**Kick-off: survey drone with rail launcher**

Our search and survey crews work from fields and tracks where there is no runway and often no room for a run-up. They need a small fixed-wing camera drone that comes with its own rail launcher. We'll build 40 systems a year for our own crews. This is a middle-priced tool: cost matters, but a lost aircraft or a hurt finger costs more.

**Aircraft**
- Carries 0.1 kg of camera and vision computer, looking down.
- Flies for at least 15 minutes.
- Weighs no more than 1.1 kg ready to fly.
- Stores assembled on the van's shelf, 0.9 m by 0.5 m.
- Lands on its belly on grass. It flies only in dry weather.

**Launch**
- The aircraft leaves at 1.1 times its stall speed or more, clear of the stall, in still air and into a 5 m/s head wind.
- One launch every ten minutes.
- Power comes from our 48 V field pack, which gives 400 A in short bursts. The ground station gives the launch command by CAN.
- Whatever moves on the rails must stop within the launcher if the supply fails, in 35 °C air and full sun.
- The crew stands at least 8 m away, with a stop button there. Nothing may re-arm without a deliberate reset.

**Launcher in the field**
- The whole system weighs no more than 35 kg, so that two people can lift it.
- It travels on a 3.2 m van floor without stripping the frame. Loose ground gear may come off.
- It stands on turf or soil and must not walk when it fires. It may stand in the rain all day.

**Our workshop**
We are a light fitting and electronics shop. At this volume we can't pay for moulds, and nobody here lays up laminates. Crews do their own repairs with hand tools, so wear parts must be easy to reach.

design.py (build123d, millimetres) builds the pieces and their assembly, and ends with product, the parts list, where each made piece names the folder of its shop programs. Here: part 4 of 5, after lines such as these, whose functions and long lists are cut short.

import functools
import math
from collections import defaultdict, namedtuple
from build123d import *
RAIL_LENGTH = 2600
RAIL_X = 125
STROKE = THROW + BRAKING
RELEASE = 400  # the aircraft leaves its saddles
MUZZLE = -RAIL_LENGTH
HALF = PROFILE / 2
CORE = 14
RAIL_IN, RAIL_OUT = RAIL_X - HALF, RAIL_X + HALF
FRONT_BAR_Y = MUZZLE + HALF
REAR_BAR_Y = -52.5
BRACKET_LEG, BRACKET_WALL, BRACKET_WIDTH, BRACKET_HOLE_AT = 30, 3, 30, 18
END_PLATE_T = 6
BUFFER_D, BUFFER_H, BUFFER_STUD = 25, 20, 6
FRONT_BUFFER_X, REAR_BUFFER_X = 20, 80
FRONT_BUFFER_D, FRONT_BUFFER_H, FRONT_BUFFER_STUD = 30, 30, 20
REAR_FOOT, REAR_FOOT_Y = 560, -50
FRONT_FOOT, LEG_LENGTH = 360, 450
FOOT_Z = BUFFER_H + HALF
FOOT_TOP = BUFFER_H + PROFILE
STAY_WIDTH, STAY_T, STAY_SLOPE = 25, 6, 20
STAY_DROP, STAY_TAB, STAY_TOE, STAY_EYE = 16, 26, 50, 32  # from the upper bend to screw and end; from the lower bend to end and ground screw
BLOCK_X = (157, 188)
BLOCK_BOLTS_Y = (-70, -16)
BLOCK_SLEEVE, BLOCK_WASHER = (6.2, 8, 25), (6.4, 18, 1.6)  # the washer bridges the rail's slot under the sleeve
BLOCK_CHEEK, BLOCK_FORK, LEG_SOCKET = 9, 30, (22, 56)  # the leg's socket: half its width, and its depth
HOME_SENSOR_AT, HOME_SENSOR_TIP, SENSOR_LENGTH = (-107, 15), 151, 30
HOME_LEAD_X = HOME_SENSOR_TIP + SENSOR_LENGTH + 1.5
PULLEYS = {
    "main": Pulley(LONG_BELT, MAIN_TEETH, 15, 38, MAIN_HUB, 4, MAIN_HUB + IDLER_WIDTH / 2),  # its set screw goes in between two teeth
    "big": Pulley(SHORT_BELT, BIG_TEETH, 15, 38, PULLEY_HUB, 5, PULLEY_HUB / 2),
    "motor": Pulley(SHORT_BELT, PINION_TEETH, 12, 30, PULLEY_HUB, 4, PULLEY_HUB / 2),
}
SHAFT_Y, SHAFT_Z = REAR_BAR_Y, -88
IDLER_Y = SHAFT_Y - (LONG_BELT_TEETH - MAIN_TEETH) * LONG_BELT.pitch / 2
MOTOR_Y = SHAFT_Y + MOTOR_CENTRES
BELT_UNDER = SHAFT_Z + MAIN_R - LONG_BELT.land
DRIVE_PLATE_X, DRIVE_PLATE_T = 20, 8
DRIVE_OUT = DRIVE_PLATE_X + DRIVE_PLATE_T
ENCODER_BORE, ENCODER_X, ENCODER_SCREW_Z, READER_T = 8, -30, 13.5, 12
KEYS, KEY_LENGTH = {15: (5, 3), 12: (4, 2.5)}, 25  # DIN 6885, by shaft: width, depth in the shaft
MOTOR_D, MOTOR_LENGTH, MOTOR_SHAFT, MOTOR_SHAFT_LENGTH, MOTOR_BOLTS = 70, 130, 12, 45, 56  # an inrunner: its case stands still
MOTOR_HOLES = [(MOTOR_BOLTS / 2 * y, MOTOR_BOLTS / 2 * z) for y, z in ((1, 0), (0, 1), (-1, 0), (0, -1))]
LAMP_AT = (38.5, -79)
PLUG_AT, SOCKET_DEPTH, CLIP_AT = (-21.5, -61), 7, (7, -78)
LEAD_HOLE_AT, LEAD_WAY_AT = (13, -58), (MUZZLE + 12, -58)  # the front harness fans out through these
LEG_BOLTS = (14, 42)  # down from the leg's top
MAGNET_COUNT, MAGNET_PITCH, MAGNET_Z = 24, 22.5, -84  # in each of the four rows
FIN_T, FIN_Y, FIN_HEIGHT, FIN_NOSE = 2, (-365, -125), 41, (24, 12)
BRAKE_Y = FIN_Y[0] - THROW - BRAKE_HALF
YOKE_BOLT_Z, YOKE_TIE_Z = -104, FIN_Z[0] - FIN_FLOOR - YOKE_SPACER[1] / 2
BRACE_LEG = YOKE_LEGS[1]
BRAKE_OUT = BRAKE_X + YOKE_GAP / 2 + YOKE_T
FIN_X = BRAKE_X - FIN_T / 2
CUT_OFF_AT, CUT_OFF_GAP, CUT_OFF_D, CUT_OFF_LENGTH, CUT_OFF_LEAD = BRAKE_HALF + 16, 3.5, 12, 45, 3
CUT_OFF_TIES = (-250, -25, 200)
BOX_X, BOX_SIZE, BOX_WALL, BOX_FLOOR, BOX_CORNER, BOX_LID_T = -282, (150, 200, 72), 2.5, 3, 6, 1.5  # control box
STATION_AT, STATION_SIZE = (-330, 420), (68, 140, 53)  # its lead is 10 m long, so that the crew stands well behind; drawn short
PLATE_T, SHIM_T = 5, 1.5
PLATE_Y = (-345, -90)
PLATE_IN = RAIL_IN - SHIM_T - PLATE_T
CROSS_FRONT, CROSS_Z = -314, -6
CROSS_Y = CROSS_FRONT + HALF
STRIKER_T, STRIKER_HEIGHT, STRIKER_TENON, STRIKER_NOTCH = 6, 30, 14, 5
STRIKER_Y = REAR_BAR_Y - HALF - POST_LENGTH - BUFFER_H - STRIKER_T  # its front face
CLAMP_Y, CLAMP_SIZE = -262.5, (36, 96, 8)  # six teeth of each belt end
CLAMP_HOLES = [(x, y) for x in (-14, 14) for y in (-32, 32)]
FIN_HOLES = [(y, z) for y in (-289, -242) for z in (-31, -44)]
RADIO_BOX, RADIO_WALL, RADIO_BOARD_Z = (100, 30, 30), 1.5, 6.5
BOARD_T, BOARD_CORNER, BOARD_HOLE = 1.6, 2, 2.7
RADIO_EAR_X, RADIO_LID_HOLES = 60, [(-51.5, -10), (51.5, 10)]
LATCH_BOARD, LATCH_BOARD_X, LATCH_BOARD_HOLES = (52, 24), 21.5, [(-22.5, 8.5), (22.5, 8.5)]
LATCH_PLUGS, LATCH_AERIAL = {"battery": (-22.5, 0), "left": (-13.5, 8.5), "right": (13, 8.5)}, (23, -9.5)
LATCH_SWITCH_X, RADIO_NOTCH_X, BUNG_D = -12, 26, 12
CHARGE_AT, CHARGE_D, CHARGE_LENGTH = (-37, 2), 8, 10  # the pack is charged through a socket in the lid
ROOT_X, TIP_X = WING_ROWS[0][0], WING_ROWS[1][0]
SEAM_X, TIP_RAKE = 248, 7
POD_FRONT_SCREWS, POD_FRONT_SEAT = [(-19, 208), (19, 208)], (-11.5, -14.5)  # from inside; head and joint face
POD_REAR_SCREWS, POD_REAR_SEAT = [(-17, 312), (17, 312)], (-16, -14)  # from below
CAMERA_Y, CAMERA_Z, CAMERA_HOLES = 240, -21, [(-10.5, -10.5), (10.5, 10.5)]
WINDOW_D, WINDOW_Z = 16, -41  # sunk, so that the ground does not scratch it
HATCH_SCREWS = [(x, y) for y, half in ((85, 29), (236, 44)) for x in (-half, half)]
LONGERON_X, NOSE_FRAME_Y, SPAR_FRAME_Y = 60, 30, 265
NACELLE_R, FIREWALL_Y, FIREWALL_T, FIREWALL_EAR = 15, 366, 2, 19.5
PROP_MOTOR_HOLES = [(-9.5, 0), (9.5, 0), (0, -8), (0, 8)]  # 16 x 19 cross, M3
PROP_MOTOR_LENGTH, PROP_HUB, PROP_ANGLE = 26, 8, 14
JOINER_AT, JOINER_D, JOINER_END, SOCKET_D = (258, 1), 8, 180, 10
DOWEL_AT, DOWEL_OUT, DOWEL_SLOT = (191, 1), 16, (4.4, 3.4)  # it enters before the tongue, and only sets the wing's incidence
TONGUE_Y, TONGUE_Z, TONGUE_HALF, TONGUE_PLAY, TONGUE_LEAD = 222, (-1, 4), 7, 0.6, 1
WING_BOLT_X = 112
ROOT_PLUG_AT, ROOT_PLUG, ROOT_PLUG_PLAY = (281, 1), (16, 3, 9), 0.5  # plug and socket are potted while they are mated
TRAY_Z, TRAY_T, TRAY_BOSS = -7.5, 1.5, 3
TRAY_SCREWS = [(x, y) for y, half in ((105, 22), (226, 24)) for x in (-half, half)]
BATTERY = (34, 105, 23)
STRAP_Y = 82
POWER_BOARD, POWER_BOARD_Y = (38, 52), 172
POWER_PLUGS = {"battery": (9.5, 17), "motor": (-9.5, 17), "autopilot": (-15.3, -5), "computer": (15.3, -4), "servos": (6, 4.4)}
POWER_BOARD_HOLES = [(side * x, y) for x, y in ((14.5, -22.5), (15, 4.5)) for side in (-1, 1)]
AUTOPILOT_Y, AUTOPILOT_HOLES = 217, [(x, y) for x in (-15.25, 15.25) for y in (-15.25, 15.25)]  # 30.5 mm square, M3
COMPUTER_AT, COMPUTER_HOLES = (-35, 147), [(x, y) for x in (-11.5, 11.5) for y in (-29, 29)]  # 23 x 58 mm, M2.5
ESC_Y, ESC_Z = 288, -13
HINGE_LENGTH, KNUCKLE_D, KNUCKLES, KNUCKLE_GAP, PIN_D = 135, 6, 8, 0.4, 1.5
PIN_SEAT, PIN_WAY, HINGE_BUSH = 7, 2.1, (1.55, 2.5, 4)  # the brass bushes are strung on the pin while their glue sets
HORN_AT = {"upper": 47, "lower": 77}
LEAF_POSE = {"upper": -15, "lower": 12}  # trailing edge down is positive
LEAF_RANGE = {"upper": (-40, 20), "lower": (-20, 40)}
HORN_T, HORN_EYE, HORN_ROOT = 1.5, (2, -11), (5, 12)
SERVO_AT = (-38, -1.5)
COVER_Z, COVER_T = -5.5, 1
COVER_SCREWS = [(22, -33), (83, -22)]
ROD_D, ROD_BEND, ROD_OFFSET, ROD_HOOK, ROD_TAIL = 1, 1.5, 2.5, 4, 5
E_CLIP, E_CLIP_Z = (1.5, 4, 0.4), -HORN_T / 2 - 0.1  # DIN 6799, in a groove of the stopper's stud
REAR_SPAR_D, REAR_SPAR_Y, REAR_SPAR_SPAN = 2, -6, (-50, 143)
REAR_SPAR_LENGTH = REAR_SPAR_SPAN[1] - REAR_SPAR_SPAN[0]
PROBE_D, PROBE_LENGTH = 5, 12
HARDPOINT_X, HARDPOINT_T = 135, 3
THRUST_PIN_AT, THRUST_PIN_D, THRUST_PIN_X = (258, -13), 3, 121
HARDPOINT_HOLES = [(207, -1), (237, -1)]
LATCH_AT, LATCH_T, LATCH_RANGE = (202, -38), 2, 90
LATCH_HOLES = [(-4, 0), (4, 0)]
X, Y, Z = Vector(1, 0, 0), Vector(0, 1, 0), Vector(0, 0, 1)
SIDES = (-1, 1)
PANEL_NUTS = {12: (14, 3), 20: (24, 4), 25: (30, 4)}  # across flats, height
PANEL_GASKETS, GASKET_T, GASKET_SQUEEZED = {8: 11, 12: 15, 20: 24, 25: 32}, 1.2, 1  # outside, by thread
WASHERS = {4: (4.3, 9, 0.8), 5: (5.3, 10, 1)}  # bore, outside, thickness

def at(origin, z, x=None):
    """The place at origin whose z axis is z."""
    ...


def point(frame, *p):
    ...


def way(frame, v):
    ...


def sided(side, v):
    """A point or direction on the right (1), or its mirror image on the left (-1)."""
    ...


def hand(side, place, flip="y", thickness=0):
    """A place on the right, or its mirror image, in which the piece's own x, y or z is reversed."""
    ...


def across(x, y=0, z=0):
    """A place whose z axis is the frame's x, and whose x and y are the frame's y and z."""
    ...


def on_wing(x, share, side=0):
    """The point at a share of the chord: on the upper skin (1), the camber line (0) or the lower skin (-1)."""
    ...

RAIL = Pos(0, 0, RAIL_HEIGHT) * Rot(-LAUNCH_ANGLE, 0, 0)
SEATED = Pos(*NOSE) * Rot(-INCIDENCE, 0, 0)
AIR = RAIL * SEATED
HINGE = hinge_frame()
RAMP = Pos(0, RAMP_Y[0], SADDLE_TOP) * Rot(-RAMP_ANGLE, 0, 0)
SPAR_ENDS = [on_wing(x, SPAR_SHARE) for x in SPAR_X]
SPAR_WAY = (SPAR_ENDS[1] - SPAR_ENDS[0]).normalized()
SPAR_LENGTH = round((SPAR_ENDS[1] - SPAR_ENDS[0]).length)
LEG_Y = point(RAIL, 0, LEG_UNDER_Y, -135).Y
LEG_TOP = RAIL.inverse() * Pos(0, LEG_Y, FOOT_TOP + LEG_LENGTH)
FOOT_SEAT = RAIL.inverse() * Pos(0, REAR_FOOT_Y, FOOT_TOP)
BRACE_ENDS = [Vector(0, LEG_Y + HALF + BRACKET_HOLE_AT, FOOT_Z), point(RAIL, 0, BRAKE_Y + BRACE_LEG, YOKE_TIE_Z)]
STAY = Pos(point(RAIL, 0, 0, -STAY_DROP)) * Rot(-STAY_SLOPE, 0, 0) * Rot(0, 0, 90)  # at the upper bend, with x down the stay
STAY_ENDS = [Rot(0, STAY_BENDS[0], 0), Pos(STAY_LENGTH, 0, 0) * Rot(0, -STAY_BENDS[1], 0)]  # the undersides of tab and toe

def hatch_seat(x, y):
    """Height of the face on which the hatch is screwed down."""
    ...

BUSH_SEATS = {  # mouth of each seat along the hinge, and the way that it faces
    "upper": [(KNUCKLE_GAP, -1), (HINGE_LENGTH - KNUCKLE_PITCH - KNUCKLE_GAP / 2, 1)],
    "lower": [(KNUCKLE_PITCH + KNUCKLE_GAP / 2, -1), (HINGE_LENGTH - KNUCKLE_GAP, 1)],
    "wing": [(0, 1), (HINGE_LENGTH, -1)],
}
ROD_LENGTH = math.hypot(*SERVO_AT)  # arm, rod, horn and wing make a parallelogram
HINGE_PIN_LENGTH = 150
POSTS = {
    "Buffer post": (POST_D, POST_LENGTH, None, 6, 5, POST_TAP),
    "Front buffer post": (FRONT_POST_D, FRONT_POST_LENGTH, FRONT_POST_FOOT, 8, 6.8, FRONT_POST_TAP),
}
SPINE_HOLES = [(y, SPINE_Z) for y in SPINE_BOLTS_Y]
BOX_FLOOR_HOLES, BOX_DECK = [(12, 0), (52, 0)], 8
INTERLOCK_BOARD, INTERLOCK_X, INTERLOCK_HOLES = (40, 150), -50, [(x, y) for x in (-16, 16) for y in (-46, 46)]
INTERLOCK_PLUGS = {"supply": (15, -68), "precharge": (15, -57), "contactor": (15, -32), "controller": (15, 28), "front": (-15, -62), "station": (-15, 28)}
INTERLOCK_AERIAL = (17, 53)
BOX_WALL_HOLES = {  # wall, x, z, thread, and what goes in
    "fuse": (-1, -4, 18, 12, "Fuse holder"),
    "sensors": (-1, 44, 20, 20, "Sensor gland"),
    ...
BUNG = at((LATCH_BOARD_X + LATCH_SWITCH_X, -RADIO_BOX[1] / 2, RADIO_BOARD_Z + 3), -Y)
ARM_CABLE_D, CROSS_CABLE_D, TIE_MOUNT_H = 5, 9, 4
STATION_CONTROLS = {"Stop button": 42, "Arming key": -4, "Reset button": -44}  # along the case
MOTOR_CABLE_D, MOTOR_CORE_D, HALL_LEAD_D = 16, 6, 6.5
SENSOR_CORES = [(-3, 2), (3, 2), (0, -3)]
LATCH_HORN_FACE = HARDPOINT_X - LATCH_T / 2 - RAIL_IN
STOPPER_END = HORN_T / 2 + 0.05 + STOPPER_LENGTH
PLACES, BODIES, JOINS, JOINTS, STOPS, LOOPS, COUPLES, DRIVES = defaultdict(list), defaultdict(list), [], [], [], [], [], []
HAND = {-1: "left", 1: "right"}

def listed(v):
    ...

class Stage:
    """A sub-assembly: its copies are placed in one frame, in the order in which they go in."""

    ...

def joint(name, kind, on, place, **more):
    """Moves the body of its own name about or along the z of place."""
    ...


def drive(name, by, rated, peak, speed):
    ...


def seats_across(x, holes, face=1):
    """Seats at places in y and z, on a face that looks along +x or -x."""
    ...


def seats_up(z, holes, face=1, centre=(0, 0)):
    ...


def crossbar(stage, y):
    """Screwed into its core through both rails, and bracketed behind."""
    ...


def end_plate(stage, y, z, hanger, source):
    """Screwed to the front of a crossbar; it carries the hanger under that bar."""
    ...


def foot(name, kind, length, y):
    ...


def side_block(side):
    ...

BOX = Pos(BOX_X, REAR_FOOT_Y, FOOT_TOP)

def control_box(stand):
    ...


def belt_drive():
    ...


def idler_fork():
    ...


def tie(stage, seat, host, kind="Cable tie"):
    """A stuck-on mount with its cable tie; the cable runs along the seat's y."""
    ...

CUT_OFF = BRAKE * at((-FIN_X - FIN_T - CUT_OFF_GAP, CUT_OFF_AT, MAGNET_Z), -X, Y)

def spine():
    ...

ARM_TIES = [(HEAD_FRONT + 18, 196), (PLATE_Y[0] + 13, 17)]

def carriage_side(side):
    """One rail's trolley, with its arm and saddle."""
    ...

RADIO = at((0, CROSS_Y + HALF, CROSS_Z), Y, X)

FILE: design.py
RADIO_PACK, RADIO_PACK_X = (38, 24, 13), -28.5
PLATE_TIE_AT = (52, CROSS_FRONT - END_PLATE_T, CROSS_Z + 8)

def carriage():
    stage, hanger, radio = Stage("carriage", "throw"), Stage("belt block", "throw"), Stage("radio box", "throw", RAIL * RADIO)
    stage.fit("Carriage crossbar", across(-PLATE_IN, CROSS_Y, CROSS_Z))
    hanger.fit("Belt block", Location())
    for side in SIDES:
        hanger.fit("Brake fin", hand(side, across(FIN_X), "z", FIN_T), X * side)
        hanger.screws("Button screw M5x8", seats_across(side * FIN_X, FIN_HOLES, side), FIN_T)
    plate = end_plate(stage, CROSS_FRONT, CROSS_Z, hanger, -Z)
    for side in SIDES:
        tie(stage, at(sided(side, Vector(PLATE_TIE_AT)), -Y, Z), plate, "Sleeve tie")
    box = radio.fit("Radio box", Location())
    radio.fit("Latch board", Pos(LATCH_BOARD_X, 0, RADIO_BOARD_Z))
    radio.screws("Tapping screw 2.2x6.5", seats_up(RADIO_BOARD_Z, LATCH_BOARD_HOLES, 1, (LATCH_BOARD_X, 0)), BOARD_T)
    radio.fit("Latch battery", Pos(RADIO_PACK_X, 0, RADIO_WALL), join=(box, "glue"))
    for side in SIDES:
        radio.fit("Grommet", at((side * RADIO_NOTCH_X, -RADIO_BOX[1] / 2, RADIO_BOX[2] - 3.5), Y, X), Z)
    radio.fit("Bung", BUNG, travel=10, join=(box, "press"))
    seats = stage.slot_nuts(5, [RADIO * Pos(side * RADIO_EAR_X, 0, 0) for side in SIDES])
    stage.take(radio, Y)
    stage.screws("Cap screw M5x10", seats, BRACKET_WALL)
    lid = Stage("radio lid with its socket", "throw", RAIL * RADIO * Pos(0, 0, RADIO_BOX[2]))
    lid.fit("Radio lid", Location())
    lid.fit("Panel gasket M8", Pos(*CHARGE_AT, RADIO_WALL), travel=8)
    lid.fit("Charge socket", Pos(*CHARGE_AT, RADIO_WALL + GASKET_SQUEEZED), travel=15)
    lid.fit("Thin nut M8x1", at((*CHARGE_AT, 0), -Z, X), travel=15)
    stage.take(lid, Y, 30)
    stage.screws("Tapping screw 2.2x6.5", [RADIO * seat for seat in seats_up(RADIO_BOX[2], RADIO_LID_HOLES)], RADIO_WALL)
    stage.fit("Striker bar", at((0, STRIKER_Y + STRIKER_T, 0), -Y, X), Z)
    for side in SIDES:
        trolley, pin = carriage_side(side)
        stage.take(trolley, X * side)
        for face in SIDES:
            stage.bracket((side * PLATE_IN, CROSS_Y + face * HALF, CROSS_Z), X * -side, Y * face, tapped=1)
        stage.bracket((side * PLATE_IN, STRIKER_Y, 0), X * -side, -Y, tapped=2)
    STOPS.append({"joint": "release", "at": 0, "between": ["Hardpoint-2", pin]})
    return stage


def wing(side):
    stage, wing_name = Stage(f"{HAND[side]} wing", "release", AIR), HAND[side]

    def here(place, flip="y", thickness=0):
        return hand(side, place, flip, thickness)

    def bushes(group, frame, which, host):
        return group.several("Hinge bush", [here(frame * at((x, 0, 0), X * face, Y)) for x, face in BUSH_SEATS[which]], -HINGE_BUSH[2], 6, join=(host, "glue"))

    inner = stage.fit(f"Inner panel {wing_name}", Location())
    stage.inserts("M3x4", [Pos(side * WING_BOLT_X, TONGUE_Y, TONGUE_Z[1])], inner)
    stage.fit("Wing sleeve", here(at((JOINER_END, *JOINER_AT), -X)), travel=JOINER_END - ROOT_X + 10, join=(inner, "glue"))
    stage.fit("Dowel pin 3x24", here(at((ROOT_X - DOWEL_OUT + 24, *DOWEL_AT), -X)), join=(inner, "glue"))
    stage.fit("Root plug", here(at((ROOT_X, *ROOT_PLUG_AT), -X, Y)), join=(inner, "glue"))
    stage.fit("Hardpoint", here(across(HARDPOINT_X - HARDPOINT_T / 2), "z", HARDPOINT_T), -Z)
    stage.screws("Cap screw M2.5x12", seats_across(side * (HARDPOINT_X + HARDPOINT_T / 2 - 12), HARDPOINT_HOLES, -side))
    spar = stage.fit("Front spar", here(at(SPAR_ENDS[0], SPAR_WAY)), travel=SPAR_LENGTH, join=(inner, "glue"))
    tip = stage.fit(f"Tip panel {wing_name}", Location(), sided(side, SPAR_WAY), 60, join=(spar, "glue"))
    JOINS.append([tip, inner, "glue"])
    stage.fit("Rear spar", here(HINGE * across(REAR_SPAR_SPAN[0], REAR_SPAR_Y)), travel=210, join=(tip, "glue"))
    _, outer_bush = bushes(stage, HINGE, "wing", tip)
    up, linkages = sided(side, way(HINGE, Z)), []
    for which, s in HORN_AT.items():
        name, pose = f"{wing_name} {which} leaf", LEAF_POSE[which]
        posed, shaft = HINGE * Rot(-pose, 0, 0), HINGE * across(s, *SERVO_AT)
        swing = math.degrees(math.atan2(HORN_EYE[1], HORN_EYE[0])) - pose
        servo = stage.pair("Wing servo case", "Wing servo arm", here(shaft), ("release", f"{name} arm"), -up, 20, side * swing)
        JOINS.append([servo[0], tip, "glue"])
        bushed = Stage(f"{name} with its bushes", name, AIR)
        part = bushed.fit(f"{which.title()} leaf {wing_name}", here(posed, "x"))
        bushes(bushed, posed, which, part)
        stage.take(bushed, up if which == "upper" else -up, 30)
        eye, horn_eye = point(shaft * Rot(0, 0, swing), math.hypot(*HORN_EYE), 0, 0), point(posed, s, *HORN_EYE)
        linkages.append((which, name, part, posed, at(eye, (horn_eye - eye).cross(way(HINGE, -X)), horn_eye - eye)))
        axis = sided(side, way(HINGE, X)) * -side  # trailing edge down is positive on both wings
        low, high = LEAF_RANGE[which]
        other = "lower" if which == "upper" else "upper"
        clear = LEAF_RANGE[other][other == "lower"] - LEAF_POSE[other]
        joint(name, "hinge", "release", AIR * at(sided(side, point(HINGE, HINGE_LENGTH / 2, 0, 0)), axis), range=[low - pose, high - pose], after={f"{wing_name} {other} leaf": clear})
        joint(f"{name} arm", "hinge", "release", AIR * at(sided(side, shaft.position), axis))
        joint(f"{name} rod", "hinge", f"{name} arm", AIR * at(sided(side, eye), axis))
        LOOPS.append({"between": [f"{name} rod", name], "at": listed(point(AIR, *sided(side, horn_eye))), "axis": listed(way(AIR, axis))})
        drive(name, servo, 0.12, 0.25, 600)
    stage.fit("Hinge pin", here(HINGE * across(-PIN_SEAT)), travel=HINGE_PIN_LENGTH + 10, join=(outer_bush, "glue"))
    stage.fit(f"Servo cover {wing_name}", here(HINGE * Pos(0, 0, COVER_Z - COVER_T), "x"), -up, 20)
    stage.screws("Tapping screw 2.2x6.5", [here(HINGE * seat) for seat in seats_up(COVER_Z - COVER_T, COVER_SCREWS, -1)])
    for which, name, part, posed, link in linkages:
        stage.fit(f"{which.title()} horn", here(posed * across(HORN_AT[which] - HORN_T / 2), "z", HORN_T), sided(side, way(posed, -Z)), 25, name, (part, "glue"))
        pivot, body = here(link * at((ROD_LENGTH, 0, 0), Y, X)), f"{name} rod"
        stopper = stage.fit("Linkage stopper", pivot, travel=6, body=body)
        stage.fit("E-clip", pivot * Pos(0, 0, E_CLIP_Z - E_CLIP[2]), way(pivot, -X), 5, body, (stopper, "snap"))
        stage.fit("Pushrod", here(link, "z"), body=body, in_place="threaded")
        stage.screws("Set screw M2x3", [pivot], ROD_OFFSET + ROD_D / 2 + 3, body)
    return stage


DECK_Z = TRAY_Z + TRAY_T
BOARDS_Z = DECK_Z + TRAY_BOSS
RADIOS = {"Satellite receiver": (35, 124), "Telemetry radio": (35, 151.5), "Control receiver": (35, 174)}
ESC, DAMPER_H, WINDOW_T = (18, 34, 7), 2, 1.5
PROP_AT = at((0, FIREWALL_Y + FIREWALL_T, 0), Y, X)


def aircraft():
    stage, tray, pod, power = (Stage(name, "release", AIR) for name in ("aircraft", "avionics tray", "camera pod", "motor on its firewall"))
    body = stage.fit("Centre body", Location())
    hatch_seats = stage.inserts("M2x3", [Pos(x, y, hatch_seat(x, y)) for x, y in HATCH_SCREWS], body)
    firewall_seats = stage.inserts("M3x4", [at((side * FIREWALL_EAR, FIREWALL_Y, 0), Y) for side in SIDES], body)
    stage.fit("Joiner socket", across(-ROOT_X, *JOINER_AT), travel=2 * ROOT_X + 10, join=(body, "glue"))
    for side in SIDES:
        stage.fit("Root socket", at((side * ROOT_X, *ROOT_PLUG_AT), X * side, Y), join=(body, "glue"))
    stage.fit("Air-speed probe", at((0, 0, 0), Y), -Y, join=(body, "glue"))
    stage.fit("Speed controller", at((0, ESC_Y, ESC_Z), -Z, X), join=(body, "glue"))

    deck = tray.fit("Tray", Pos(0, 0, TRAY_Z))
    for kind, centre, holes in (("Power board", (0, POWER_BOARD_Y), POWER_BOARD_HOLES), ("Vision computer", COMPUTER_AT, COMPUTER_HOLES)):
        tray.fit(kind, Pos(*centre, BOARDS_Z))
        tray.screws("Tapping screw 2.2x6.5", seats_up(BOARDS_Z, holes, 1, centre), BOARD_T)
    seats = seats_up(BOARDS_Z, AUTOPILOT_HOLES, 1, (0, AUTOPILOT_Y))
    tray.several("Damper", seats)
    tray.fit("Autopilot", Pos(0, AUTOPILOT_Y, BOARDS_Z + DAMPER_H))
    tray.screws("Tapping screw 2.2x9.5", seats, DAMPER_H + BOARD_T)
    for kind, centre in RADIOS.items():
        tray.fit(kind, Pos(*centre, DECK_Z), join=(deck, "glue"))

    shell = pod.fit("Pod", Location())
    pod.fit("Camera window", at((0, CAMERA_Y, WINDOW_Z), -Z), join=(shell, "glue"))
    camera = pod.fit("Camera", Pos(0, CAMERA_Y, CAMERA_Z))
    pod.screws("Tapping screw 2.2x6.5", seats_up(CAMERA_Z, CAMERA_HOLES, 1, (0, CAMERA_Y)), BOARD_T)
    stage.take(pod, -Z)
    stage.screws("Tapping screw 2.2x9.5", seats_up(POD_FRONT_SEAT[0], POD_FRONT_SCREWS))
    stage.screws("Tapping screw 2.2x6.5", seats_up(POD_REAR_SEAT[0], POD_REAR_SCREWS, -1))
    stage.take(tray, Z)
    stage.screws("Tapping screw 2.2x6.5", seats_up(DECK_Z, TRAY_SCREWS))

    power.fit("Firewall", PROP_AT * Pos(0, 0, -FIREWALL_T))
    motor = power.pair("Propeller motor stator", "Propeller motor rotor", PROP_AT, ("release", "propeller"))
    power.screws("Cap screw M3x6", [PROP_AT * seat for seat in seats_up(-FIREWALL_T, PROP_MOTOR_HOLES, -1)])
    stage.take(power, Y)
    stage.screws("Cap screw M3x6", firewall_seats, FIREWALL_T)
    hub = PROP_AT * Pos(0, 0, PROP_MOTOR_LENGTH) * Rot(0, 0, 90 - PROP_ANGLE)
    stage.fit("Propeller", hub, body="propeller")
    stage.several("Lock nut M5", [hub], PROP_HUB, body="propeller")
    joint("propeller", "hinge", "release", AIR * PROP_AT)
    drive("propeller", motor, 0.12, 0.17, 72000)

    stage.fit("Wing joiner", across(-JOINER_END, *JOINER_AT), travel=2 * JOINER_END)
    for side in SIDES:
        stage.take(wing(side), X * side, JOINER_END - ROOT_X + 10)
    stage.screws("Cap screw M3x8", [Pos(side * WING_BOLT_X, TONGUE_Y, TONGUE_Z[1]) for side in SIDES], 4)
    battery = stage.fit("Flight battery", Pos(0, NOSE_FRAME_Y + BATTERY[1] / 2, DECK_Z), path=[listed(way(AIR, move)) for move in ((0, 0, 3.2), (0, 38, 10), (0, 0, 50))])
    strap = stage.fit("Battery strap", Pos(0, STRAP_Y, TRAY_Z), in_place="tied", join=(battery, "tie"))
    JOINS.append([strap, deck, "tie"])
    stage.fit("Hatch", Location(), Z)
    stage.screws("Pan screw M2x4", hatch_seats, 1.5)
    return stage, camera


FRAME_TIE_X = 67
STATION = Pos(*STATION_AT, 0)


def buffers(stage, x, bar_y, face, post, buffer):
    seats = stage.slot_nuts(6, [at((side * x, bar_y + face * HALF, 0), Y * face, X) for side in SIDES])
    _, length, *_, tap = POSTS[post]
    stage.several(post, seats)
    return stage.several(buffer, seats, length, tap + 2)


def set_up(stage):
    """In the field: the stays, the ground screws whose collars rest on them, and the control station."""
    floor = RAIL.inverse()
    for side in SIDES:
        place = floor * Pos(side * RAIL_X, 0, 0) * STAY
        stay = stage.fit("Stay", place, Y, 10)
        stage.screws("Cap screw M6x16", [at((side * RAIL_X, 0, 0), Y)], STAY_T)
        stage.fit("Ground screw", place * STAY_ENDS[1] * Pos(STAY_EYE, 0, STAY_T), join=(stay, "rests"))
    parts = {"Control station": (0, 0, 0), **{kind: (0, y, STATION_SIZE[2]) for kind, y in STATION_CONTROLS.items()}}
    stage.step([stage.place(kind, floor * STATION * Pos(*place)) for kind, place in parts.items()], way(floor, Z))


def launcher():
    stage = Stage("launcher", "frame")
    stage.fit("Crossbar", across(-RAIL_IN, REAR_BAR_Y))
    for side in SIDES:
        stage.fit("Rail", at((side * RAIL_X, 0, 0), -Y, X * side), X * side)
    crossbar(stage, REAR_BAR_Y)
    joint("throw", "slide", "frame", RAIL * at((0, sum(PLATE_Y) / 2, 0), -Y), range=[0, STROKE])
    stage.take(belt_drive(), -Z)
    for side in SIDES:
        for face in SIDES:
            stage.bracket((side * DRIVE_OUT, REAR_BAR_Y + face * HALF, 0), X * side, Y * face, tapped=1)
    home = buffers(stage, REAR_BUFFER_X, REAR_BAR_Y, -1, "Buffer post", "Rubber buffer")
    for side in SIDES:
        seats = stage.slot_nuts(6, seats_across(side * RAIL_OUT, [(y, 0) for y in BLOCK_BOLTS_Y], side))
        stage.several("Large washer", seats)
        stage.take(side_block(side), X * side)
        stage.screws("Cap screw M6x35", seats, BLOCK_WASHER[2] + BLOCK_SLEEVE[2])
    stand = foot("rear stand", "Rear foot", REAR_FOOT, REAR_FOOT_Y)
    control_box(stand)
    seats = stand.slot_nuts(5, [at((side * sum(BLOCK_X) / 2, REAR_FOOT_Y + face * HALF, FOOT_Z), Y * face, X) for side in SIDES for face in SIDES])
    stage.take(stand, way(FOOT_SEAT, -Z), 35)
    stage.screws("Button screw M5x16", [RAIL.inverse() * seat for seat in seats], BLOCK_CHEEK)

    stage.take(spine(), -Y, 80)
    stage.screws("Countersunk screw M5x55", seats_across(-DRIVE_OUT, SPINE_HOLES, -1))
    stage.take(carriage(), -Y, RAIL_LENGTH)
    bar = stage.fit("Crossbar", across(-RAIL_IN, FRONT_BAR_Y), -Y)
    crossbar(stage, FRONT_BAR_Y)
    end = buffers(stage, FRONT_BUFFER_X, FRONT_BAR_Y, 1, "Front buffer post", "Front buffer")
    end_plate(stage, MUZZLE, 0, idler_fork(), -Y)
    stage.fit("Frame tie", across(FRAME_TIE_X, FRONT_BAR_Y), in_place="tied", join=(bar, "tie"))
    leg = foot("front stand", "Front foot", FRONT_FOOT, LEG_Y)
    leg.fit("Front leg", Pos(0, LEG_Y, FOOT_TOP))
    leg.screws("Cap screw M6x40", [at((0, LEG_Y, FOOT_Z - CORE / 2), -Z)])
    for side in SIDES:
        leg.bracket((side * HALF, LEG_Y, FOOT_TOP), X * side, Z)
    brace_x = -BRAKE_OUT - PLATE_T
    leg.fit("Knee brace", at(BRACE_ENDS[0] + X * brace_x, X, BRACE_ENDS[1] - BRACE_ENDS[0]), Y)
    leg.bracket((brace_x, LEG_Y + HALF, FOOT_Z), -X, Y, tapped=1)
    seats = leg.slot_nuts(5, [at((side * HALF, LEG_Y, FOOT_TOP + LEG_LENGTH - down), X * side, Z) for side in SIDES for down in LEG_BOLTS])
    stage.take(leg, way(LEG_TOP, -Y))
    stage.screws("Button screw M5x12", [RAIL.inverse() * seat for seat in seats], PLATE_T)
    seats = seats_across(brace_x, [(BRAKE_Y + BRACE_LEG, YOKE_TIE_Z)], -1)
    stage.several("Washer M5", seats)
    stage.screws("Cap screw M5x35", seats, WASHERS[5][2])
    stage.fit("Long belt", across(0, IDLER_Y, SHAFT_Z), in_place="threaded")  # an open length whose ends meet in the clamp; drawn as a loop
    stage.fit("Belt clamp", Pos(0, CLAMP_Y, BELT_UNDER), body="throw", path=[listed(way(RAIL, move)) for move in ((0, 0, -6), (0, -200, 0), (-60, 0, 0))])
    stage.screws("Flat screw M4x16", seats_up(BELT_UNDER, CLAMP_HOLES, -1, (0, CLAMP_Y)), CLAMP_SIZE[2], "throw")
    STOPS.append({"joint": "throw", "at": 0, "between": ["Striker bar-1", home[0]]})
    STOPS.append({"joint": "throw", "at": STROKE, "between": ["End plate-1", end[0]]})
    set_up(stage)

    joint("release", "slide", "throw", AIR * at((0, *THRUST_PIN_AT), way(RAMP, -Y)), range=[0, RELEASE], comes_out=True, holds_by="load")
    plane, camera = aircraft()
    stage.take(plane, way(SEATED * RAMP, -Y), RELEASE)
    return stage.steps, camera


def cable(d, finish, body, frame, points):
    """A cable through points of one frame; a point may give its own direction after x, y and z."""
    places = [Vector(*tuple(p)[:3]) for p in points]
    legs = [(b - a).normalized() for a, b in zip(places, places[1:])]
    headings = [Vector(*tuple(p)[3:]) if len(tuple(p)) > 3 else before + after for p, before, after in zip(points, legs[:1] + legs, legs + legs[-1:])]
    return {"d": d, "finish": finish, "through": [[body, listed(point(frame, *p)), listed(way(frame, h.normalized()))] for p, h in zip(places, headings)]}


def within(frame, *points):
    """Points of another frame, with their directions."""
    return [(*point(frame, *p[:3]), *(way(frame, p[3:]) if p[3:] else ())) for p in points]


def on_side(side, points):
    return [tuple(side * v if k % 3 == 0 else v for k, v in enumerate(p)) for p in points]


SHEATH, RED, YELLOW = "black rubber", "#a8141a rubber", "#b89a40 rubber"


def through_gland(which, dx=0, dz=0):
    wall, x, z, *_ = BOX_WALL_HOLES[which]
    return within(BOX, *((x + dx, wall * (BOX_SIZE[1] / 2 + out), z + dz, 0, -wall, 0) for out in (30, -12)))


def on_interlock(name, across_the_plug=0):
    """Where a lead comes down into one of the interlock board's plugs."""
    x, y = INTERLOCK_PLUGS[name]
    return INTERLOCK_X + x, y + across_the_plug, BOX_DECK + BOARD_T, 0, 0, -1


def launcher_cables():
    world, front, clip_z = Location(), MUZZLE, CLIP_AT[1] + 12
    splice, junction = (CLIP_AT[0] + 9, front - 5.7, clip_z), (-125, front + 10, -112)
    runs = [(9, SHEATH, within(RAIL, (*splice, -1, 0, 0), (0, front - 5.7, clip_z, -1, 0, 0), (-28, front - 8, -72), (-70, front - 6, -78), (*junction, -1, 0.4, -1)))]
    runs.append((9, SHEATH, within(RAIL, (*junction, -1, 0.4, -1)) + [(-165, LEG_Y + 5, 350), (-175, LEG_Y + 68, 110), (-200, LEG_Y + 228, 4.5, 0, 1, 0), (BOX_X + BOX_WALL_HOLES["front"][1], -420, 4.5, 0, 1, 0)]
                 + through_gland("front")))
    for which, d, x, bight in (("motor", MOTOR_CABLE_D, 15, (-168, 150, 104)), ("hall", HALL_LEAD_D, 33, (-182, 185, 100))):
        runs.append((d, SHEATH, within(RAIL, (DRIVE_PLATE_X - MOTOR_LENGTH + x, MOTOR_Y + MOTOR_D / 2, SHAFT_Z, 0, 1, 0)) + [(*bight, -1, 0, 0)] + through_gland(which)))
    runs.append((7, SHEATH, within(STATION, (0, -STATION_SIZE[1] / 2 - 20, 20, 0, -1, 0)) + [(STATION_AT[0], 230, 3.5, 0, -1, 0)] + through_gland("station")))
    y, z = HOME_SENSOR_AT
    down_the_block = [(HOME_LEAD_X, y, z, 0, 0, -1), (HOME_LEAD_X, y, -14, 0, 0, -1), (170, y + 8, -42), (150, y + 16, -68)]
    sensor_leads = [
        within(RAIL, *on_side(-1, down_the_block)) + [(-145, -125, 108), (-170, -190, 88), (-216, -212, 78)],
        within(RAIL, *down_the_block) + [(135, -110, 90), (100, -115, 45), (-140, -160, 45), (-208, -208, 69)],
        within(RAIL, (-34, SHAFT_Y - 29, SHAFT_Z, 0, -1, 0), (-55, -112, -100)) + [(-140, -180, 82), (-212, -212, 73)],
    ]
    for (dx, dz), lead in zip(SENSOR_CORES, sensor_leads):
        runs.append((3, SHEATH, lead + through_gland("sensors", dx, dz) + within(BOX, (46 + dx / 2, -40, 22 + dz, 0, 1, 0), (44 + dx, 8, 22 + dz, 0, 1, 0))))
    boot, tail, tied = (PLUG_AT[0] - 9, front - 18, PLUG_AT[1] - 16), point(CUT_OFF, 0, 0, CUT_OFF_LENGTH), -BRAKE_OUT - TIE_MOUNT_H - 0.1 - CUT_OFF_LEAD / 2
    at_the_front = [
        (8, RED, [(PLUG_AT[0], front - 9, PLUG_AT[1] - 5, -0.3, -0.8, -0.6), (*boot, -0.4, 0, -1)]),
        *((1.8, YELLOW, [(boot[0] + dx, *boot[1:], 0, 0, -1), (boot[0] + dx, front - 18, -105, 0, 0, -1), (-70, front - 8, -135 - dx), junction]) for dx in (-2.2, 2.2)),
        *((1.4, finish, [(PLUG_AT[0], front + SOCKET_DEPTH, LEAD_WAY_AT[1] - 1 + 2 * pole, 0, 1, 0), *((x, LEAD_WAY_AT[0] + 0.8, LEAD_WAY_AT[1] + 0.8 * pole, 1, 0, 0) for x in (-15, 28)),
                         (37 + pole, front + 28, -64), (LAMP_AT[0] + 2 * pole, front + 35, -74, 0, 0, -1), (LAMP_AT[0] + 2 * pole, front + 24, LAMP_AT[1], 0, -1, 0)]) for pole, finish in zip(SIDES, (SHEATH, RED))),
        (CUT_OFF_LEAD, SHEATH, [(*splice, 1, 0, 0), (19, front - 7, -61), (LEAD_HOLE_AT[0], front, LEAD_HOLE_AT[1], 0, 1, 0), (LEAD_HOLE_AT[0], front + 7, LEAD_HOLE_AT[1], 0, 1, 0),
                                *((x, LEAD_WAY_AT[0] - 0.9, LEAD_WAY_AT[1], -1, 0, 0) for x in (6, -28)), (-50, front + 40, -72), *((tied, BRAKE_Y + y, MAGNET_Z, 0, 1, 0) for y in CUT_OFF_TIES),
                                (tail.X - 16, tail.Y - 24, MAGNET_Z, -0.3, 1, 0), (*tail, 1, 0, 0)]),
    ]
    cores = [(MOTOR_CORE_D / math.sqrt(3) * math.sin(math.radians(turn)), MOTOR_CORE_D / math.sqrt(3) * math.cos(math.radians(turn))) for turn in (-120, 0, 120)]
    in_the_box = [
        (6, RED, [(1.5, -84, 50, 0, 1, 0.3), (8, -56, 56, 0, 1, 0)]),  # inlet, contactor, controller and back
        (6, RED, [(8, -28, 56, 0, 1, 0), (8, -4, 50), (8, 16, 32, 0, 0.6, -1)]),
        (6, SHEATH, [(-9.5, -84, 48, 0, 1, 0), (-21, -52, 50), (-18, -10, 48), (-8, 16, 32, 0, 0.6, -1)]),
        *((MOTOR_CORE_D, SHEATH, [(42 + dx, 88, 50 + dz, 0, -1, 0), (40 + 2.7 * dx, 56, 32, 0, -0.3, -1)]) for dx, dz in cores),  # the motor's phases
        (4, SHEATH, [(-5, 88, 50, 0, -1, 0), (0, 62, 32, 0, -0.3, -1)]),  # its Hall sensors
        (1.5, RED, [(1.5, -84, 44, 0, 1, -0.5), (10, -76, 32), (0.5, -80, 18, -1, 0, 0)]),  # inlet, fuse, interlock board and back
        (1.5, RED, [(-4, -76, 18, 0, 1, 0), (-16, -68, 22), (-28, -69, 26), on_interlock("supply", -1.25)]),
        (1.5, SHEATH, [(-9.5, -84, 44, 0, 1, -0.5), (-26, -70, 34), on_interlock("supply", 1.25)]),
        (1.5, RED, [(61, -44, 23, 0, -0.3, 1), (46, -62, 38), (8, -70, 38), (-26, -60, 30), on_interlock("precharge")]),  # through its diode to the resistor, and on to the controller's link
        (1.5, RED, [(59, -20, 23, 0, 0.3, 1), (54, -6, 28), (51, 8, 26, 0, 1, 0)]),
        (3, SHEATH, [(-11.6, -32, 34, -1, 0.3, 0), (-28, -32, 30), on_interlock("contactor")]),  # the coil and the mirror contact
        (3, YELLOW, [(-10, 28, 32, -0.5, 0, 1), (-24, 28, 38), on_interlock("controller")]),  # the controller's own supply, its enable, and the coil's return
        (4, SHEATH, [(-48, -88, 50, 0, 1, 0), (-60, -68, 38), on_interlock("front")]),  # the armed lamp and the cut-off switch
        (4, SHEATH, [(-48, 88, 50, 0, -1, 0), (-56, 50, 46), on_interlock("station")]),  # stop button, key and reset button
        (2, YELLOW, [(-4, -84, 40, 0, 1, 0), (26, -72, 34), (36, -40, 32), (30, 8, 24, 0, 1, 0)]),  # CAN
        (1, YELLOW, [(INTERLOCK_X + INTERLOCK_AERIAL[0], INTERLOCK_AERIAL[1], BOX_DECK + BOARD_T, 0, 0, 1), (-34, 57, 27), (-46, 76, 30), (-66, 78, 30), (-70, 58, 30, 0, -1, 0)]),  # quarter-wave aerial
    ]
    return [cable(d, finish, "frame", frame, points) for frame, group in ((world, runs), (RAIL, at_the_front), (BOX, in_the_box)) for d, finish, points in group]

def carriage_cables():
    runs, top = [], RADIO_BOARD_Z + BOARD_T
    (high_y, high_z), (low_y, low_z) = ARM_TIES
    on_arm, on_bar = (TIE_MOUNT_H + 0.1 + d / 2 for d in (ARM_CABLE_D, CROSS_CABLE_D))
    for side in SIDES:
        x, y = LATCH_PLUGS[HAND[side]]
        x, notch, lead_z = LATCH_BOARD_X + x, side * RADIO_NOTCH_X, RADIO_BOX[2] - 3.5
        sleeve_end = (RAIL_IN - PLATE_T - on_arm + 1.5, high_y, high_z + 34)
        across_the_bar = [(x, PLATE_TIE_AT[1] - on_bar, PLATE_TIE_AT[2], 1, 0, 0) for x in (PLATE_TIE_AT[0] - 8, PLATE_TIE_AT[0], PLATE_IN - 19)]
        over_the_bar = [(RADIO_NOTCH_X, CROSS_FRONT + 40, 25), (RADIO_NOTCH_X, CROSS_FRONT + 6, 25), (31, CROSS_FRONT - 12, 16), across_the_bar[0]]
        up_the_arm = [across_the_bar[-1], (PLATE_IN - on_arm, low_y, low_z, 0, 0, 1), (PLATE_IN - 6, low_y - 10, 90), (RAIL_IN - PLATE_T - on_arm, high_y, high_z, 0, 0, 1), (*sleeve_end, 0, 0, 1)]
        runs.append((ARM_CABLE_D, SHEATH, within(RADIO, (notch, -11, lead_z, 0, -1, 0), (notch, -18, lead_z, 0, -1, 0)) + on_side(side, over_the_bar)))
        runs += [(CROSS_CABLE_D, SHEATH, on_side(side, across_the_bar)), (ARM_CABLE_D, SHEATH, on_side(side, up_the_arm))]
        runs.append((2, SHEATH, within(RADIO, (x, y, top, 0, 0, 1), (x + 7 * side, y - 1, lead_z), (notch + 2, -1, lead_z), (notch, -11, lead_z, 0, -1, 0))))
        for finish, along in ((RED, -3), (SHEATH, -1), (SHEATH, 1), (SHEATH, 3)):  # supply, signal, position and return
            runs.append((1.6, finish, on_side(side, [(*sleeve_end, 0, 0, 1), (98.5 + along / 3, high_y + along, 248)] + within(SEATED, (RAIL_IN, LATCH_AT[0] + along, LATCH_AT[1] - 2, 1, 0, 0)))))
    x, y = LATCH_PLUGS["battery"]
    for finish, pole in ((RED, -1), (SHEATH, 1)):
        runs.append((1.2, finish, within(RADIO, (-14, y + pole, RADIO_WALL + RADIO_PACK[2], 0.5, 0, 1), (-6, y + pole, 19, 1, 0, 0), (LATCH_BOARD_X + x, y + pole, top, 0, 0, -1))))
    runs.append((1, YELLOW, within(RADIO, (LATCH_BOARD_X + LATCH_AERIAL[0], LATCH_AERIAL[1], top, 0, 0, 1), (34, -7, 21, -1, 0, 0), (-26, -7, 21, -1, 0, 0))))  # quarter-wave aerial
    runs.append((2, RED, within(RADIO, (*CHARGE_AT, RADIO_BOX[2] + RADIO_WALL + GASKET_SQUEEZED - CHARGE_LENGTH, 0, 0, -1), (CHARGE_AT[0] + 8, 4, 18, 1, 0, 0), (-14, 6, RADIO_WALL + RADIO_PACK[2], 1, 0, -0.6))))  # charging lead
    return [cable(d, finish, "throw", RAIL, points) for d, finish, points in runs]


XT60_OUT, XT60_PITCH, XT60_Z = 33, 7.2, 4.1  # from the board's pins to the mated plug's cups


def aircraft_cables():
    top, pilot, esc = BOARDS_Z + BOARD_T, BOARDS_Z + DAMPER_H + BOARD_T + 3.5, ESC_Z - ESC[2] / 2

    def plug(name):
        return (POWER_PLUGS[name][0], POWER_BOARD_Y + POWER_PLUGS[name][1], top, 0, 0, 1)

    def lying_plug(name, pole):
        """The two large plugs lie flat and point outward."""
        x, y = POWER_PLUGS[name]
        return [(x + math.copysign(out, x), POWER_BOARD_Y + y + pole * XT60_PITCH / 2, top + XT60_Z, x, 0, 0) for out in (0, XT60_OUT)]

    runs = []
    for side, finish in zip(SIDES, (RED, SHEATH)):
        runs.append((4, finish, lying_plug("battery", side) + [(55 + 2 * side, 174, 9, 0, -1, 0.3), (40 + side, 158 - 2 * side, 15), (14 + 4 * side, 153 - 2 * side, 14), (4 * side, NOSE_FRAME_Y + BATTERY[1], 11, 0, -1, 0)]))
        runs.append((3, finish, lying_plug("motor", side) + [(-54.5 + 2 * side, 204, 6, 0, 1, 0.2), (-38 + 2 * side, 223 - side, 9), (-12 + 3 * side, 235 - side, 14), (2.5 * side, 244.5, 0), (2.5 * side, 247, -11), (2.5 * side, 256, esc + 1, 0, 1, 0), (2.5 * side, ESC_Y - ESC[1] / 2, esc, 0, 1, 0)]))
        runs.append((3, SHEATH, on_side(side, [(15, 222, pilot, 0, 0.5, 1), (21, 238, 14), (25, 255, 11), (28, 265, 9), (42, 275, 4), (60, 277, 2), (90, *ROOT_PLUG_AT), (ROOT_X - ROOT_PLUG[2], *ROOT_PLUG_AT)])))
        for dz, (which, s) in zip((-1.1, 1.1), HORN_AT.items()):
            ribs = [(*(on_wing(x, 0.55) + Z * dz), 1, 0.4, 0) for x in (JOINER_END + 1, SEAM_X)]
            lead = within(HINGE, (8, -18, dz - 1, 1, 0, 0), *[(42, -17.5, dz - 1.5, 1, 0, 0)] * (which == "lower"), (s - 22, -17.5, dz - 1.5, 1, 0, 0), (s - 13, -19.5, dz - 1.5, 1, -0.6, 0))
            runs.append((2, SHEATH, on_side(side, [(ROOT_X + ROOT_PLUG[2], ROOT_PLUG_AT[0] + 2 * dz, ROOT_PLUG_AT[1], 1, 0, 0), *ribs, *lead])))
    for x in (-2.4, 0, 2.4):  # motor phases: out of the pod's open end and under the firewall, to the side of the motor's base
        runs.append((2, SHEATH, [(x, ESC_Y + ESC[1] / 2, esc, 0, 1, 0), (x, 335, -20), (x, FIREWALL_Y - 1, -20, 0, 1, 0), (x, FIREWALL_Y + FIREWALL_T + 3.5, -13.6, 0, 0, 1)]))
    runs.append((1, YELLOW, [(0, 232, pilot - 0.5, 0, 0.3, 1), (0, 239, 7), (0, 244, -2), (0, 247, -11), (0, 256, esc + 1), (0, ESC_Y - ESC[1] / 2, esc)]))
    runs.append((1, SHEATH, [(-3, CAMERA_Y + 8, CAMERA_Z + 4.1, 0, 0, 1), (-3, 247, -5, 0, 0, 1), (-10, 242, 8), (-27, 215, 11), (-35, 185, 11), (COMPUTER_AT[0], COMPUTER_AT[1] + 29, top + 2.5, 0, 0, -1)]))
    runs.append((2, SHEATH, [plug("autopilot"), (-15, 178, 11), (-15, 202, 13), (-15, 212, pilot, 0, 0.4, -1)]))
    runs.append((2.5, RED, [plug("servos"), (7, 184, 19), (13, 202, 15), (15, 212, pilot, 0, 0.4, -1)]))
    runs.append((2, RED, [plug("computer"), (8, 168, 10), (-20, 174, 13), (-30, 176, top + 2.5, -0.4, 0, -1)]))
    runs.append((1.5, SHEATH, [(-7, 202, pilot, 0, -0.3, 1), (-20, 198, 13), (-37, 184, 12), (-40, 176, top + 2.5, 0, 0, -1)]))
    for k, (x, y) in enumerate(RADIOS.values()):
        runs.append((1.5, SHEATH, [(7 - 2 * k, 202, pilot, 0, -0.3, 1), (16, 198, 11 + 2 * k), (24, (198 + y) / 2 + 2, 10), (x - 9.7, y, DECK_Z + BOARD_T, 0, -0.3, -1)]))
    runs.append((2, "#d8d8d8 rubber", [(0, PROBE_LENGTH, 0, 0, 1, 0), (0, 21, 9, 0, 0.2, 1), (0, 30, 19.4, 0, 1, 0), (0, 130, 19.6, 0, 1, 0), (-10, 170, 22), (-11, 195, 22), (-2, 202, pilot, 0, 0, -1)]))  # pitot hose
    return [cable(d, finish, "release", AIR, points) for d, finish, points in runs]


def made(material, finish, *kinds):
    return {kind: {"folder": kind.lower().replace(" ", "_"), "material": material, "finish": finish} for kind in kinds}


def bought(name, material, finish, grams, *threads):
    entry = {"bought": name, "material": material, "finish": finish, "grams": grams}
    return {**entry, "threads": list(threads)} if threads else entry


def thread(male, d, pitch, start, end):
    return {"male": male, "d": d, "pitch": pitch, "from": list(start), "to": list(end)}


def tapped(d, pitch, holes, z0, z1):
    return [thread(False, d, pitch, (x, y, z0), (x, y, z1)) for x, y in holes]


def pulley_entry(belt, teeth, d, hub, hub_length, screw, screw_at, pitch, grams):
    name = f"timing pulley {belt.name}, {teeth} teeth, for a {belt.width} mm belt, bore {d} with keyway"
    return bought(name, "aluminium", "aluminium", grams, thread(False, screw, pitch, (hub / 2, 0, screw_at), (d / 2, 0, screw_at)))


STANDARDS = {"Cap screw": "ISO4762", "Button screw": "ISO7380", "Countersunk screw": "ISO10642", "Pan screw": "ISO7045", "Set screw": "ISO4026", "Tapping screw": "TAPPING", "Insert": "INSERT", "Dowel pin": "ISO2338", "Lock nut": "ISO7040", "Nut": "ISO4032", "Washer": "ISO7089", "Thin nut": "ISO4035"}
BLACK, SATIN = "#131418 plastic", "#0e0f13 paint"
BLUE, NAVY, TEAL, DARK = "#0f4a9e anodised", "#0e2c60 anodised", "#0c4458 anodised", "#181a20 anodised"
DRIVE_MOTOR = "brushless inrunner motor 70 x 130 with Hall sensors, 300 rpm/V, 48 V, 80 A, 380 A peak"
PROP_MOTOR = "brushless outrunner motor 2212, 1400 rpm/V, 11.1 V, 18 A, 25 A peak"
LATCH_SERVO_NAME = "metal-gear micro servo with a position output, 7.4 V, 0.5 N m, 120 degrees of travel"
WING_SERVO_NAME = "metal-gear wing servo, 8 mm, 5 V, 0.25 N m"
ENCODER = "magnetic ring encoder with its reader, 5 V, 1024 lines"
STATION_NAME = "control station IP65 with an emergency stop button, 2 NC, a key switch, 2 NO, and a reset button, 1 NO, on a 10 m lead"
TRACK_ROLLER = "track roller 5 x 16 x 4, a shielded ball bearing with an acetal tyre"
FRONT_CONNECTOR = "keyed two-pole connector XT30, plug and socket, 15 A"


def pieces():
    return {
        **made("PA12", SATIN, "Centre body", "Hatch", "Pod", "Control box", *(f"{kind} {name}" for name in HAND.values() for kind in ("Inner panel", "Tip panel", "Upper leaf", "Lower leaf", "Servo cover"))),
        **made("PA12", BLACK, "Tray", "Saddle left", "Saddle right", "Arm cap", "Side block left", "Side block right", "Idler fork", "Belt guard", "Pulley hood", "Radio box", "Magnet liner"),
        **made("phenolic laminate", "#b9812a plastic", "Upper horn", "Lower horn"),
        **made("acetal (POM)", BLACK, "Shoe", "Radio lid", "Wheel"),
        **made("stainless steel 304", "stainless steel", "Pushrod", "Hinge pin", "Latch", "Wheel axle", "Idler axle", "Arm shim", "Drive shaft", "Eccentric stud"),
        **made("aluminium 6063-T6", "aluminium", "Rail", "Front leg", "Front foot", "Rear foot", "Spine"),
        **made("aluminium 6063-T6", TEAL, "Crossbar"),
        **made("aluminium 6063-T6", NAVY, "Carriage crossbar", "Arm", "Corner bracket"),
        **made("aluminium 6061-T6", BLUE, "Outer carriage plate", "Inner carriage plate", "Head plate", "Cap side plate", "Sensor plate"),
        **made("aluminium 6061-T6", DARK, "End plate", "Drive plate left", "Drive plate right", "Firewall", "Hardpoint", "Buffer post", "Front buffer post", "Spacer ring", "Wheel spacer", "Belt block", "Yoke spacer", "Knee brace", "Striker bar"),
        **made("aluminium 5052-H32", DARK, "Stay", "Box lid"),
        **made("copper", "copper", "Brake fin"),
        **made("mild steel S235", "blackened steel", "Inner yoke", "Outer yoke"),
        **made("FR4", "green", "Power board", "Latch board", "Interlock board"),
        **{kind: {"bought": code + kind[len(family):], **({"finish": "blackened steel"} if "screw" in family or "Thin" in family else {})} for kind in PLACES for family, code in STANDARDS.items() if kind.startswith(family)},
        **{kind: {"bought": f"BEARING {kind.split()[1]}"} for kind in PLACES if kind.startswith("Bearing") and kind.endswith("ring")},
        **{f"Hammer nut M{d}": bought(f"hammer nut for profile 30, slot 8, M{d}, steel", "steel", "zinc steel", 3.2, thread(False, d, pitch, (0, 0, 1.6), (0, 0, -4.2))) for d, pitch in ((5, 0.8), (6, 1))},
        **{f"Panel nut M{d}": bought(f"panel nut M{d} x {pitch}", "brass", "nickel", grams, thread(False, d, pitch, (0, 0, 0), (0, 0, PANEL_NUTS[d][1]))) for d, pitch, grams in ((12, 1, 1.3), (20, 1.5, 6), (25, 1.5, 9))},
        **{f"Panel gasket M{d}": bought(f"flat EPDM gasket {outside} x {d} x {GASKET_T}", "rubber", "black rubber", round(d / 60, 1)) for d, outside in PANEL_GASKETS.items()},
        **{f"Parallel key {width}": bought(f"parallel key DIN 6885 A {width} x {width} x {KEY_LENGTH}", "steel", "steel", grams) for width, grams in ((5, 4.7), (4, 3))},
        **{f"{family} M{d}x{length}": bought(f"{name} M{d} x {length}", "steel", "blackened steel", grams, thread(True, d, pitch, (0, 0, 0), (0, 0, -length))) for family, name, d, pitch, length, grams in (
            ("Low screw", "low-head socket screw DIN 7984", 5, 0.8, 12, 2.8), ("Flat screw", "ultra-low-head socket screw", 5, 0.8, 14, 2.3), ("Flat screw", "ultra-low-head socket screw", 4, 0.7, 16, 1.7))},
        "Ground screw": {"bought": "ground screw 14 x 300 with a hexagon head, aluminium", "material": "aluminium", "finish": "aluminium"},
        "Axle washer": bought("large washer ISO7093 M5, 15 x 1", "steel", "zinc steel", 1.2),
        "Sealing washer": {"bought": "NYLON M5"},
        "Motor washer": bought("thick washer DIN 7349 M5, 15 x 2", "steel", "zinc steel", 2.4),
        "Wave washer": {**bought("wave spring washer for a 28 mm bearing, 27.6 x 23 x 0.3, 40 N", "spring steel", "steel", 0.43), "flexible": True},
        "Bearing shim": bought("shim ring DIN 988, 20 x 28 x 0.1", "steel", "steel", 0.24),
        "E-clip": {"bought": f"DIN6799 {E_CLIP[0]}"},
        "Roller inner ring": bought(TRACK_ROLLER, "steel", "steel", 1.2),
        "Roller tyre": bought(TRACK_ROLLER, "acetal (POM)", BLACK, 1.6),
        "Roller spacer": bought("steel spacer sleeve 7 x 5.2, 4.5 long", "steel", "zinc steel", 0.6),
        "Roller washer": bought("steel shim washer 8 x 5.2 x 1", "steel", "zinc steel", 0.2),
        "Large washer": bought("large washer ISO7093 M6, 18 x 1.6", "steel", "zinc steel", 2.8),
        "Rubber buffer": bought("rubber buffer 25 x 20 with an M6 stud", "rubber", "black rubber", 18, thread(True, 6, 1, (0, 0, 0), (0, 0, -BUFFER_STUD))),
        "Front buffer": bought("rubber buffer 30 x 30 with an M8 x 20 stud", "rubber", "black rubber", 42, thread(True, 8, 1.25, (0, 0, 0), (0, 0, -FRONT_BUFFER_STUD))),
        "Main pulley": pulley_entry(*PULLEYS["main"], 0.7, 190),
        "Big pulley": pulley_entry(*PULLEYS["big"], 0.8, 255),
        "Motor pulley": pulley_entry(*PULLEYS["motor"], 0.7, 115),
        "Idler": bought("toothed idler HTD 8M, 25 teeth, for a 20 mm belt and two 6900 bearings", "aluminium", "black paint", 170),
        "Long belt": bought("timing belt HTD 8M, 5200 x 20, open length, neoprene with glass cords, 800 N working pull", "rubber", "black rubber", 500),
        "Short belt": bought("timing belt GT 5M, 425 x 25", "rubber", "black rubber", 42),
        "Belt clamp": bought("belt clamping plate HTD 8M with side shoulders, for a 20 mm belt, aluminium", "aluminium", "aluminium", 70),
        "Drive motor stator": bought(DRIVE_MOTOR, "aluminium", "black paint", 1450, *tapped(5, 0.8, MOTOR_HOLES, 0, -10)),
        "Drive motor rotor": bought(DRIVE_MOTOR, "steel", "steel", 650),
        "Encoder ring": bought(ENCODER, "aluminium", "aluminium", 10, thread(False, 3, 0.5, (8, 0, ENCODER_SCREW_Z), (ENCODER_BORE / 2, 0, ENCODER_SCREW_Z))),
        "Encoder reader": bought(ENCODER, "PA6", BLACK, 9),
        "Brake magnet": bought("neodymium block magnet 25 x 20 x 5, N52H", "steel", "nickel", 18.8),
        "Proximity switch": bought("inductive proximity switch M8, flush, 3 mm on all metals, 24 V, PNP", "brass", "black paint", 12, thread(True, 8, 1, (0, 0, 0), (0, 0, 29))),
        "Cut-off switch": bought("inductive proximity switch M12, flush, 6 mm on all metals, immune to magnetic fields, 24 V, PNP, normally closed, 2 kHz", "brass", "nickel", 22, thread(True, CUT_OFF_D, 1, (0, 0, 0), (0, 0, CUT_OFF_LENGTH - 1))),
        "Charge socket": bought("sealed panel socket M8, four poles, 30 V 3 A, with a screw cap", "brass", "nickel", 7, thread(True, CHARGE_D, 1, (0, 0, 0), (0, 0, -CHARGE_LENGTH))),
        "Pilot lamp": bought("LED pilot lamp 12 mm, red, 48 V 10 mA", "PC", "#c0141e plastic", 8, thread(True, 12, 1, (0, 0, 0), (0, 0, -24))),
        "Front plug": bought(FRONT_CONNECTOR, "PA6", "#e0a818 plastic", 1),
        "Front socket": bought(FRONT_CONNECTOR, "PA6", "#e0a818 plastic", 1),
        "Bung": bought("rubber blanking plug for a 12 mm hole", "rubber", "black rubber", 0.7),
        "Cable clip": bought("nylon P-clip for a 9 mm cable", "PA6", BLACK, 1),
        "Grommet": bought("edge grommet for a 5 mm cable", "rubber", "black rubber", 0.25),
        "Block sleeve": bought("steel spacer sleeve 8 x 6.2, 25 long", "steel", "zinc steel", 4),
        "Spine sleeve": bought("steel spacer sleeve 8 x 5.3, 40 long", "steel", "zinc steel", 8.9),
        "Tie mount": bought("self-adhesive cable tie mount 13 x 13", "PA6", "#8c8c94 plastic", 0.4),
        "Cable tie": bought("cable tie 2.5 x 100", "PA6", BLACK, 0.2),
        "Lead tie": bought("cable tie 2.5 x 80", "PA6", BLACK, 0.15),
        "Sleeve tie": bought("cable tie 2.5 x 140", "PA6", BLACK, 0.3),
        "Frame tie": bought("cable tie 4.8 x 200", "PA6", BLACK, 1),
        "Drive controller": bought("brushless motor controller with CAN, Hall, encoder, enable and 24 V inputs, a separate logic supply and a contactor output, 75 V, 400 A peak", "aluminium", "black paint", 340),
        "Contactor": bought("sealed DC contactor with a mirror contact, 200 A, 600 A for 10 s, 48 V 4 W coil with suppressor", "PA6", BLACK, 220),
        "Precharge resistor": bought("wirewound resistor in an aluminium case, 100 ohm 25 W", "aluminium", "brass", 16),
        "Box seal": bought("foam sealing cord 4 x 3, EPDM, 690 long", "foam", "black rubber", 2.3),
        "Control station": bought(STATION_NAME, "PC", "#d8b010 plastic", 180),
        "Stop button": bought(STATION_NAME, "PA6", "#c0141e plastic", 35),
        "Arming key": bought(STATION_NAME, "brass", "nickel", 45),
        "Reset button": bought(STATION_NAME, "PA6", "#1c50b4 plastic", 20),
        "Motor gland": bought("cable gland M25 x 1.5, 9 to 17 mm", "PA6", BLACK, 19, thread(True, 25, 1.5, (0, 0, 0), (0, 0, -9))),
        "Cable gland": bought("cable gland M20 x 1.5, 6 to 12 mm", "PA6", BLACK, 10, thread(True, 20, 1.5, (0, 0, 0), (0, 0, -9))),
        "Sensor gland": bought("cable gland M20 x 1.5 with a seal for three 3 mm leads", "PA6", BLACK, 11, thread(True, 20, 1.5, (0, 0, 0), (0, 0, -9))),
        "Fuse holder": bought("panel fuse holder 12 mm with a 5 x 20 fuse, 1 A, 60 V", "PA6", BLACK, 6, thread(True, 12, 1, (0, 0, 0), (0, 0, -10))),
        "Power inlet": bought("keyed panel inlet, 25 mm, two poles 60 V 200 A, 400 A peak, and two signal pins", "brass", "nickel", 65, thread(True, 25, 1.5, (0, 0, 0), (0, 0, -16))),
        "Latch servo case": bought(LATCH_SERVO_NAME, "ABS", BLACK, 15),
        "Latch servo horn": bought(LATCH_SERVO_NAME, "aluminium", "aluminium", 1.5, *tapped(2, 0.4, LATCH_HOLES, LATCH_HORN_FACE, LATCH_HORN_FACE - 3)),
        "Latch battery": bought("lithium polymer battery 2S, 7.4 V 350 mAh, with protection, thermistor and a four-core charging lead", "PET", "#30343c plastic", 22),
        "Wing servo case": bought(WING_SERVO_NAME, "aluminium", "black paint", 7.5),
        "Wing servo arm": bought(WING_SERVO_NAME, "PA6", "#8c8c8c plastic", 0.5),
        "Propeller motor stator": bought(PROP_MOTOR, "aluminium", "black paint", 30, *tapped(3, 0.5, PROP_MOTOR_HOLES, 0, 5)),
        "Propeller motor rotor": bought(PROP_MOTOR, "steel", "black paint", 22, thread(True, 5, 0.8, (0, 0, PROP_MOTOR_LENGTH + 15), (0, 0, PROP_MOTOR_LENGTH))),
        "Propeller": bought("two-blade pusher propeller 7 x 4", "PA6-GF30", BLACK, 9),
        "Speed controller": bought("brushless speed controller, 3S, 30 A", "PVC", "#30343c plastic", 12),
        "Flight battery": bought("lithium polymer battery 3S, 11.1 V 2200 mAh 30C, with protection and thermistor", "PET", "#30343c plastic", 175),
        "Battery strap": bought("hook-and-loop battery strap, 14 wide", "fabric", "black fabric", 2),
        "Autopilot": bought("autopilot 30.5 x 30.5 with gyros, barometer and air-speed sensor, 5 V 0.4 A", "FR4", BLACK, 10),
        "Damper": bought("silicone damping bush 5 x 2", "silicone", "black rubber", 0.1),
        "Vision computer": bought("vision computer 30 x 65 with heat sink, 5 V 5 W", "aluminium", "black paint", 45),
        "Satellite receiver": bought("GNSS receiver with patch aerial and compass, 5 V 50 mA", "FR4", "#b8a078 plastic", 9),
        "Telemetry radio": bought("telemetry radio module 868 MHz, 5 V 0.2 A", "FR4", "#1c3c78 plastic", 6),
        "Control receiver": bought("radio control receiver 2.4 GHz, 5 V 0.1 A", "FR4", BLACK, 2),
        "Camera": bought("board camera 25 x 25 with M12 lens, 3.3 V 0.3 A", "FR4", BLACK, 12),
        "Camera window": bought("coated glass window 16 x 1.5", "glass", "#1a2230 glass", 0.8),
        "Air-speed probe": bought("flush pitot nozzle 5 x 12", "aluminium", "black paint", 0.5),
        "Root plug": bought("six-pole wing plug, 3 A", "PA6", BLACK, 0.8),
        "Root socket": bought("six-pole wing socket, 3 A", "PA6", BLACK, 0.8),
        "Joiner socket": bought("carbon tube 10 x 8.1, 240 long", "carbon fibre", BLACK, 10),
        "Wing sleeve": bought("carbon tube 9 x 8.1, 60 long", "carbon fibre", BLACK, 1.1),
        "Hinge bush": bought("brass bush 1.55 x 2.5 x 4", "brass", "brass", 0.1),
        "Linkage stopper": bought("linkage stopper for 1 mm wire, with a grooved 2 mm stud", "brass", "nickel", 0.6, thread(False, 2, 0.4, (0, 0, STOPPER_END), (0, 0, ROD_OFFSET))),
        "Wing joiner": bought("carbon tube 8 x 6, 360 long", "carbon fibre", BLACK, 12),
        "Front spar": bought(f"carbon tube 4 x 2, {SPAR_LENGTH} long", "carbon fibre", BLACK, 2.5),
        "Rear spar": bought(f"carbon rod 2, {REAR_SPAR_LENGTH} long", "carbon fibre", BLACK, 1),
    }
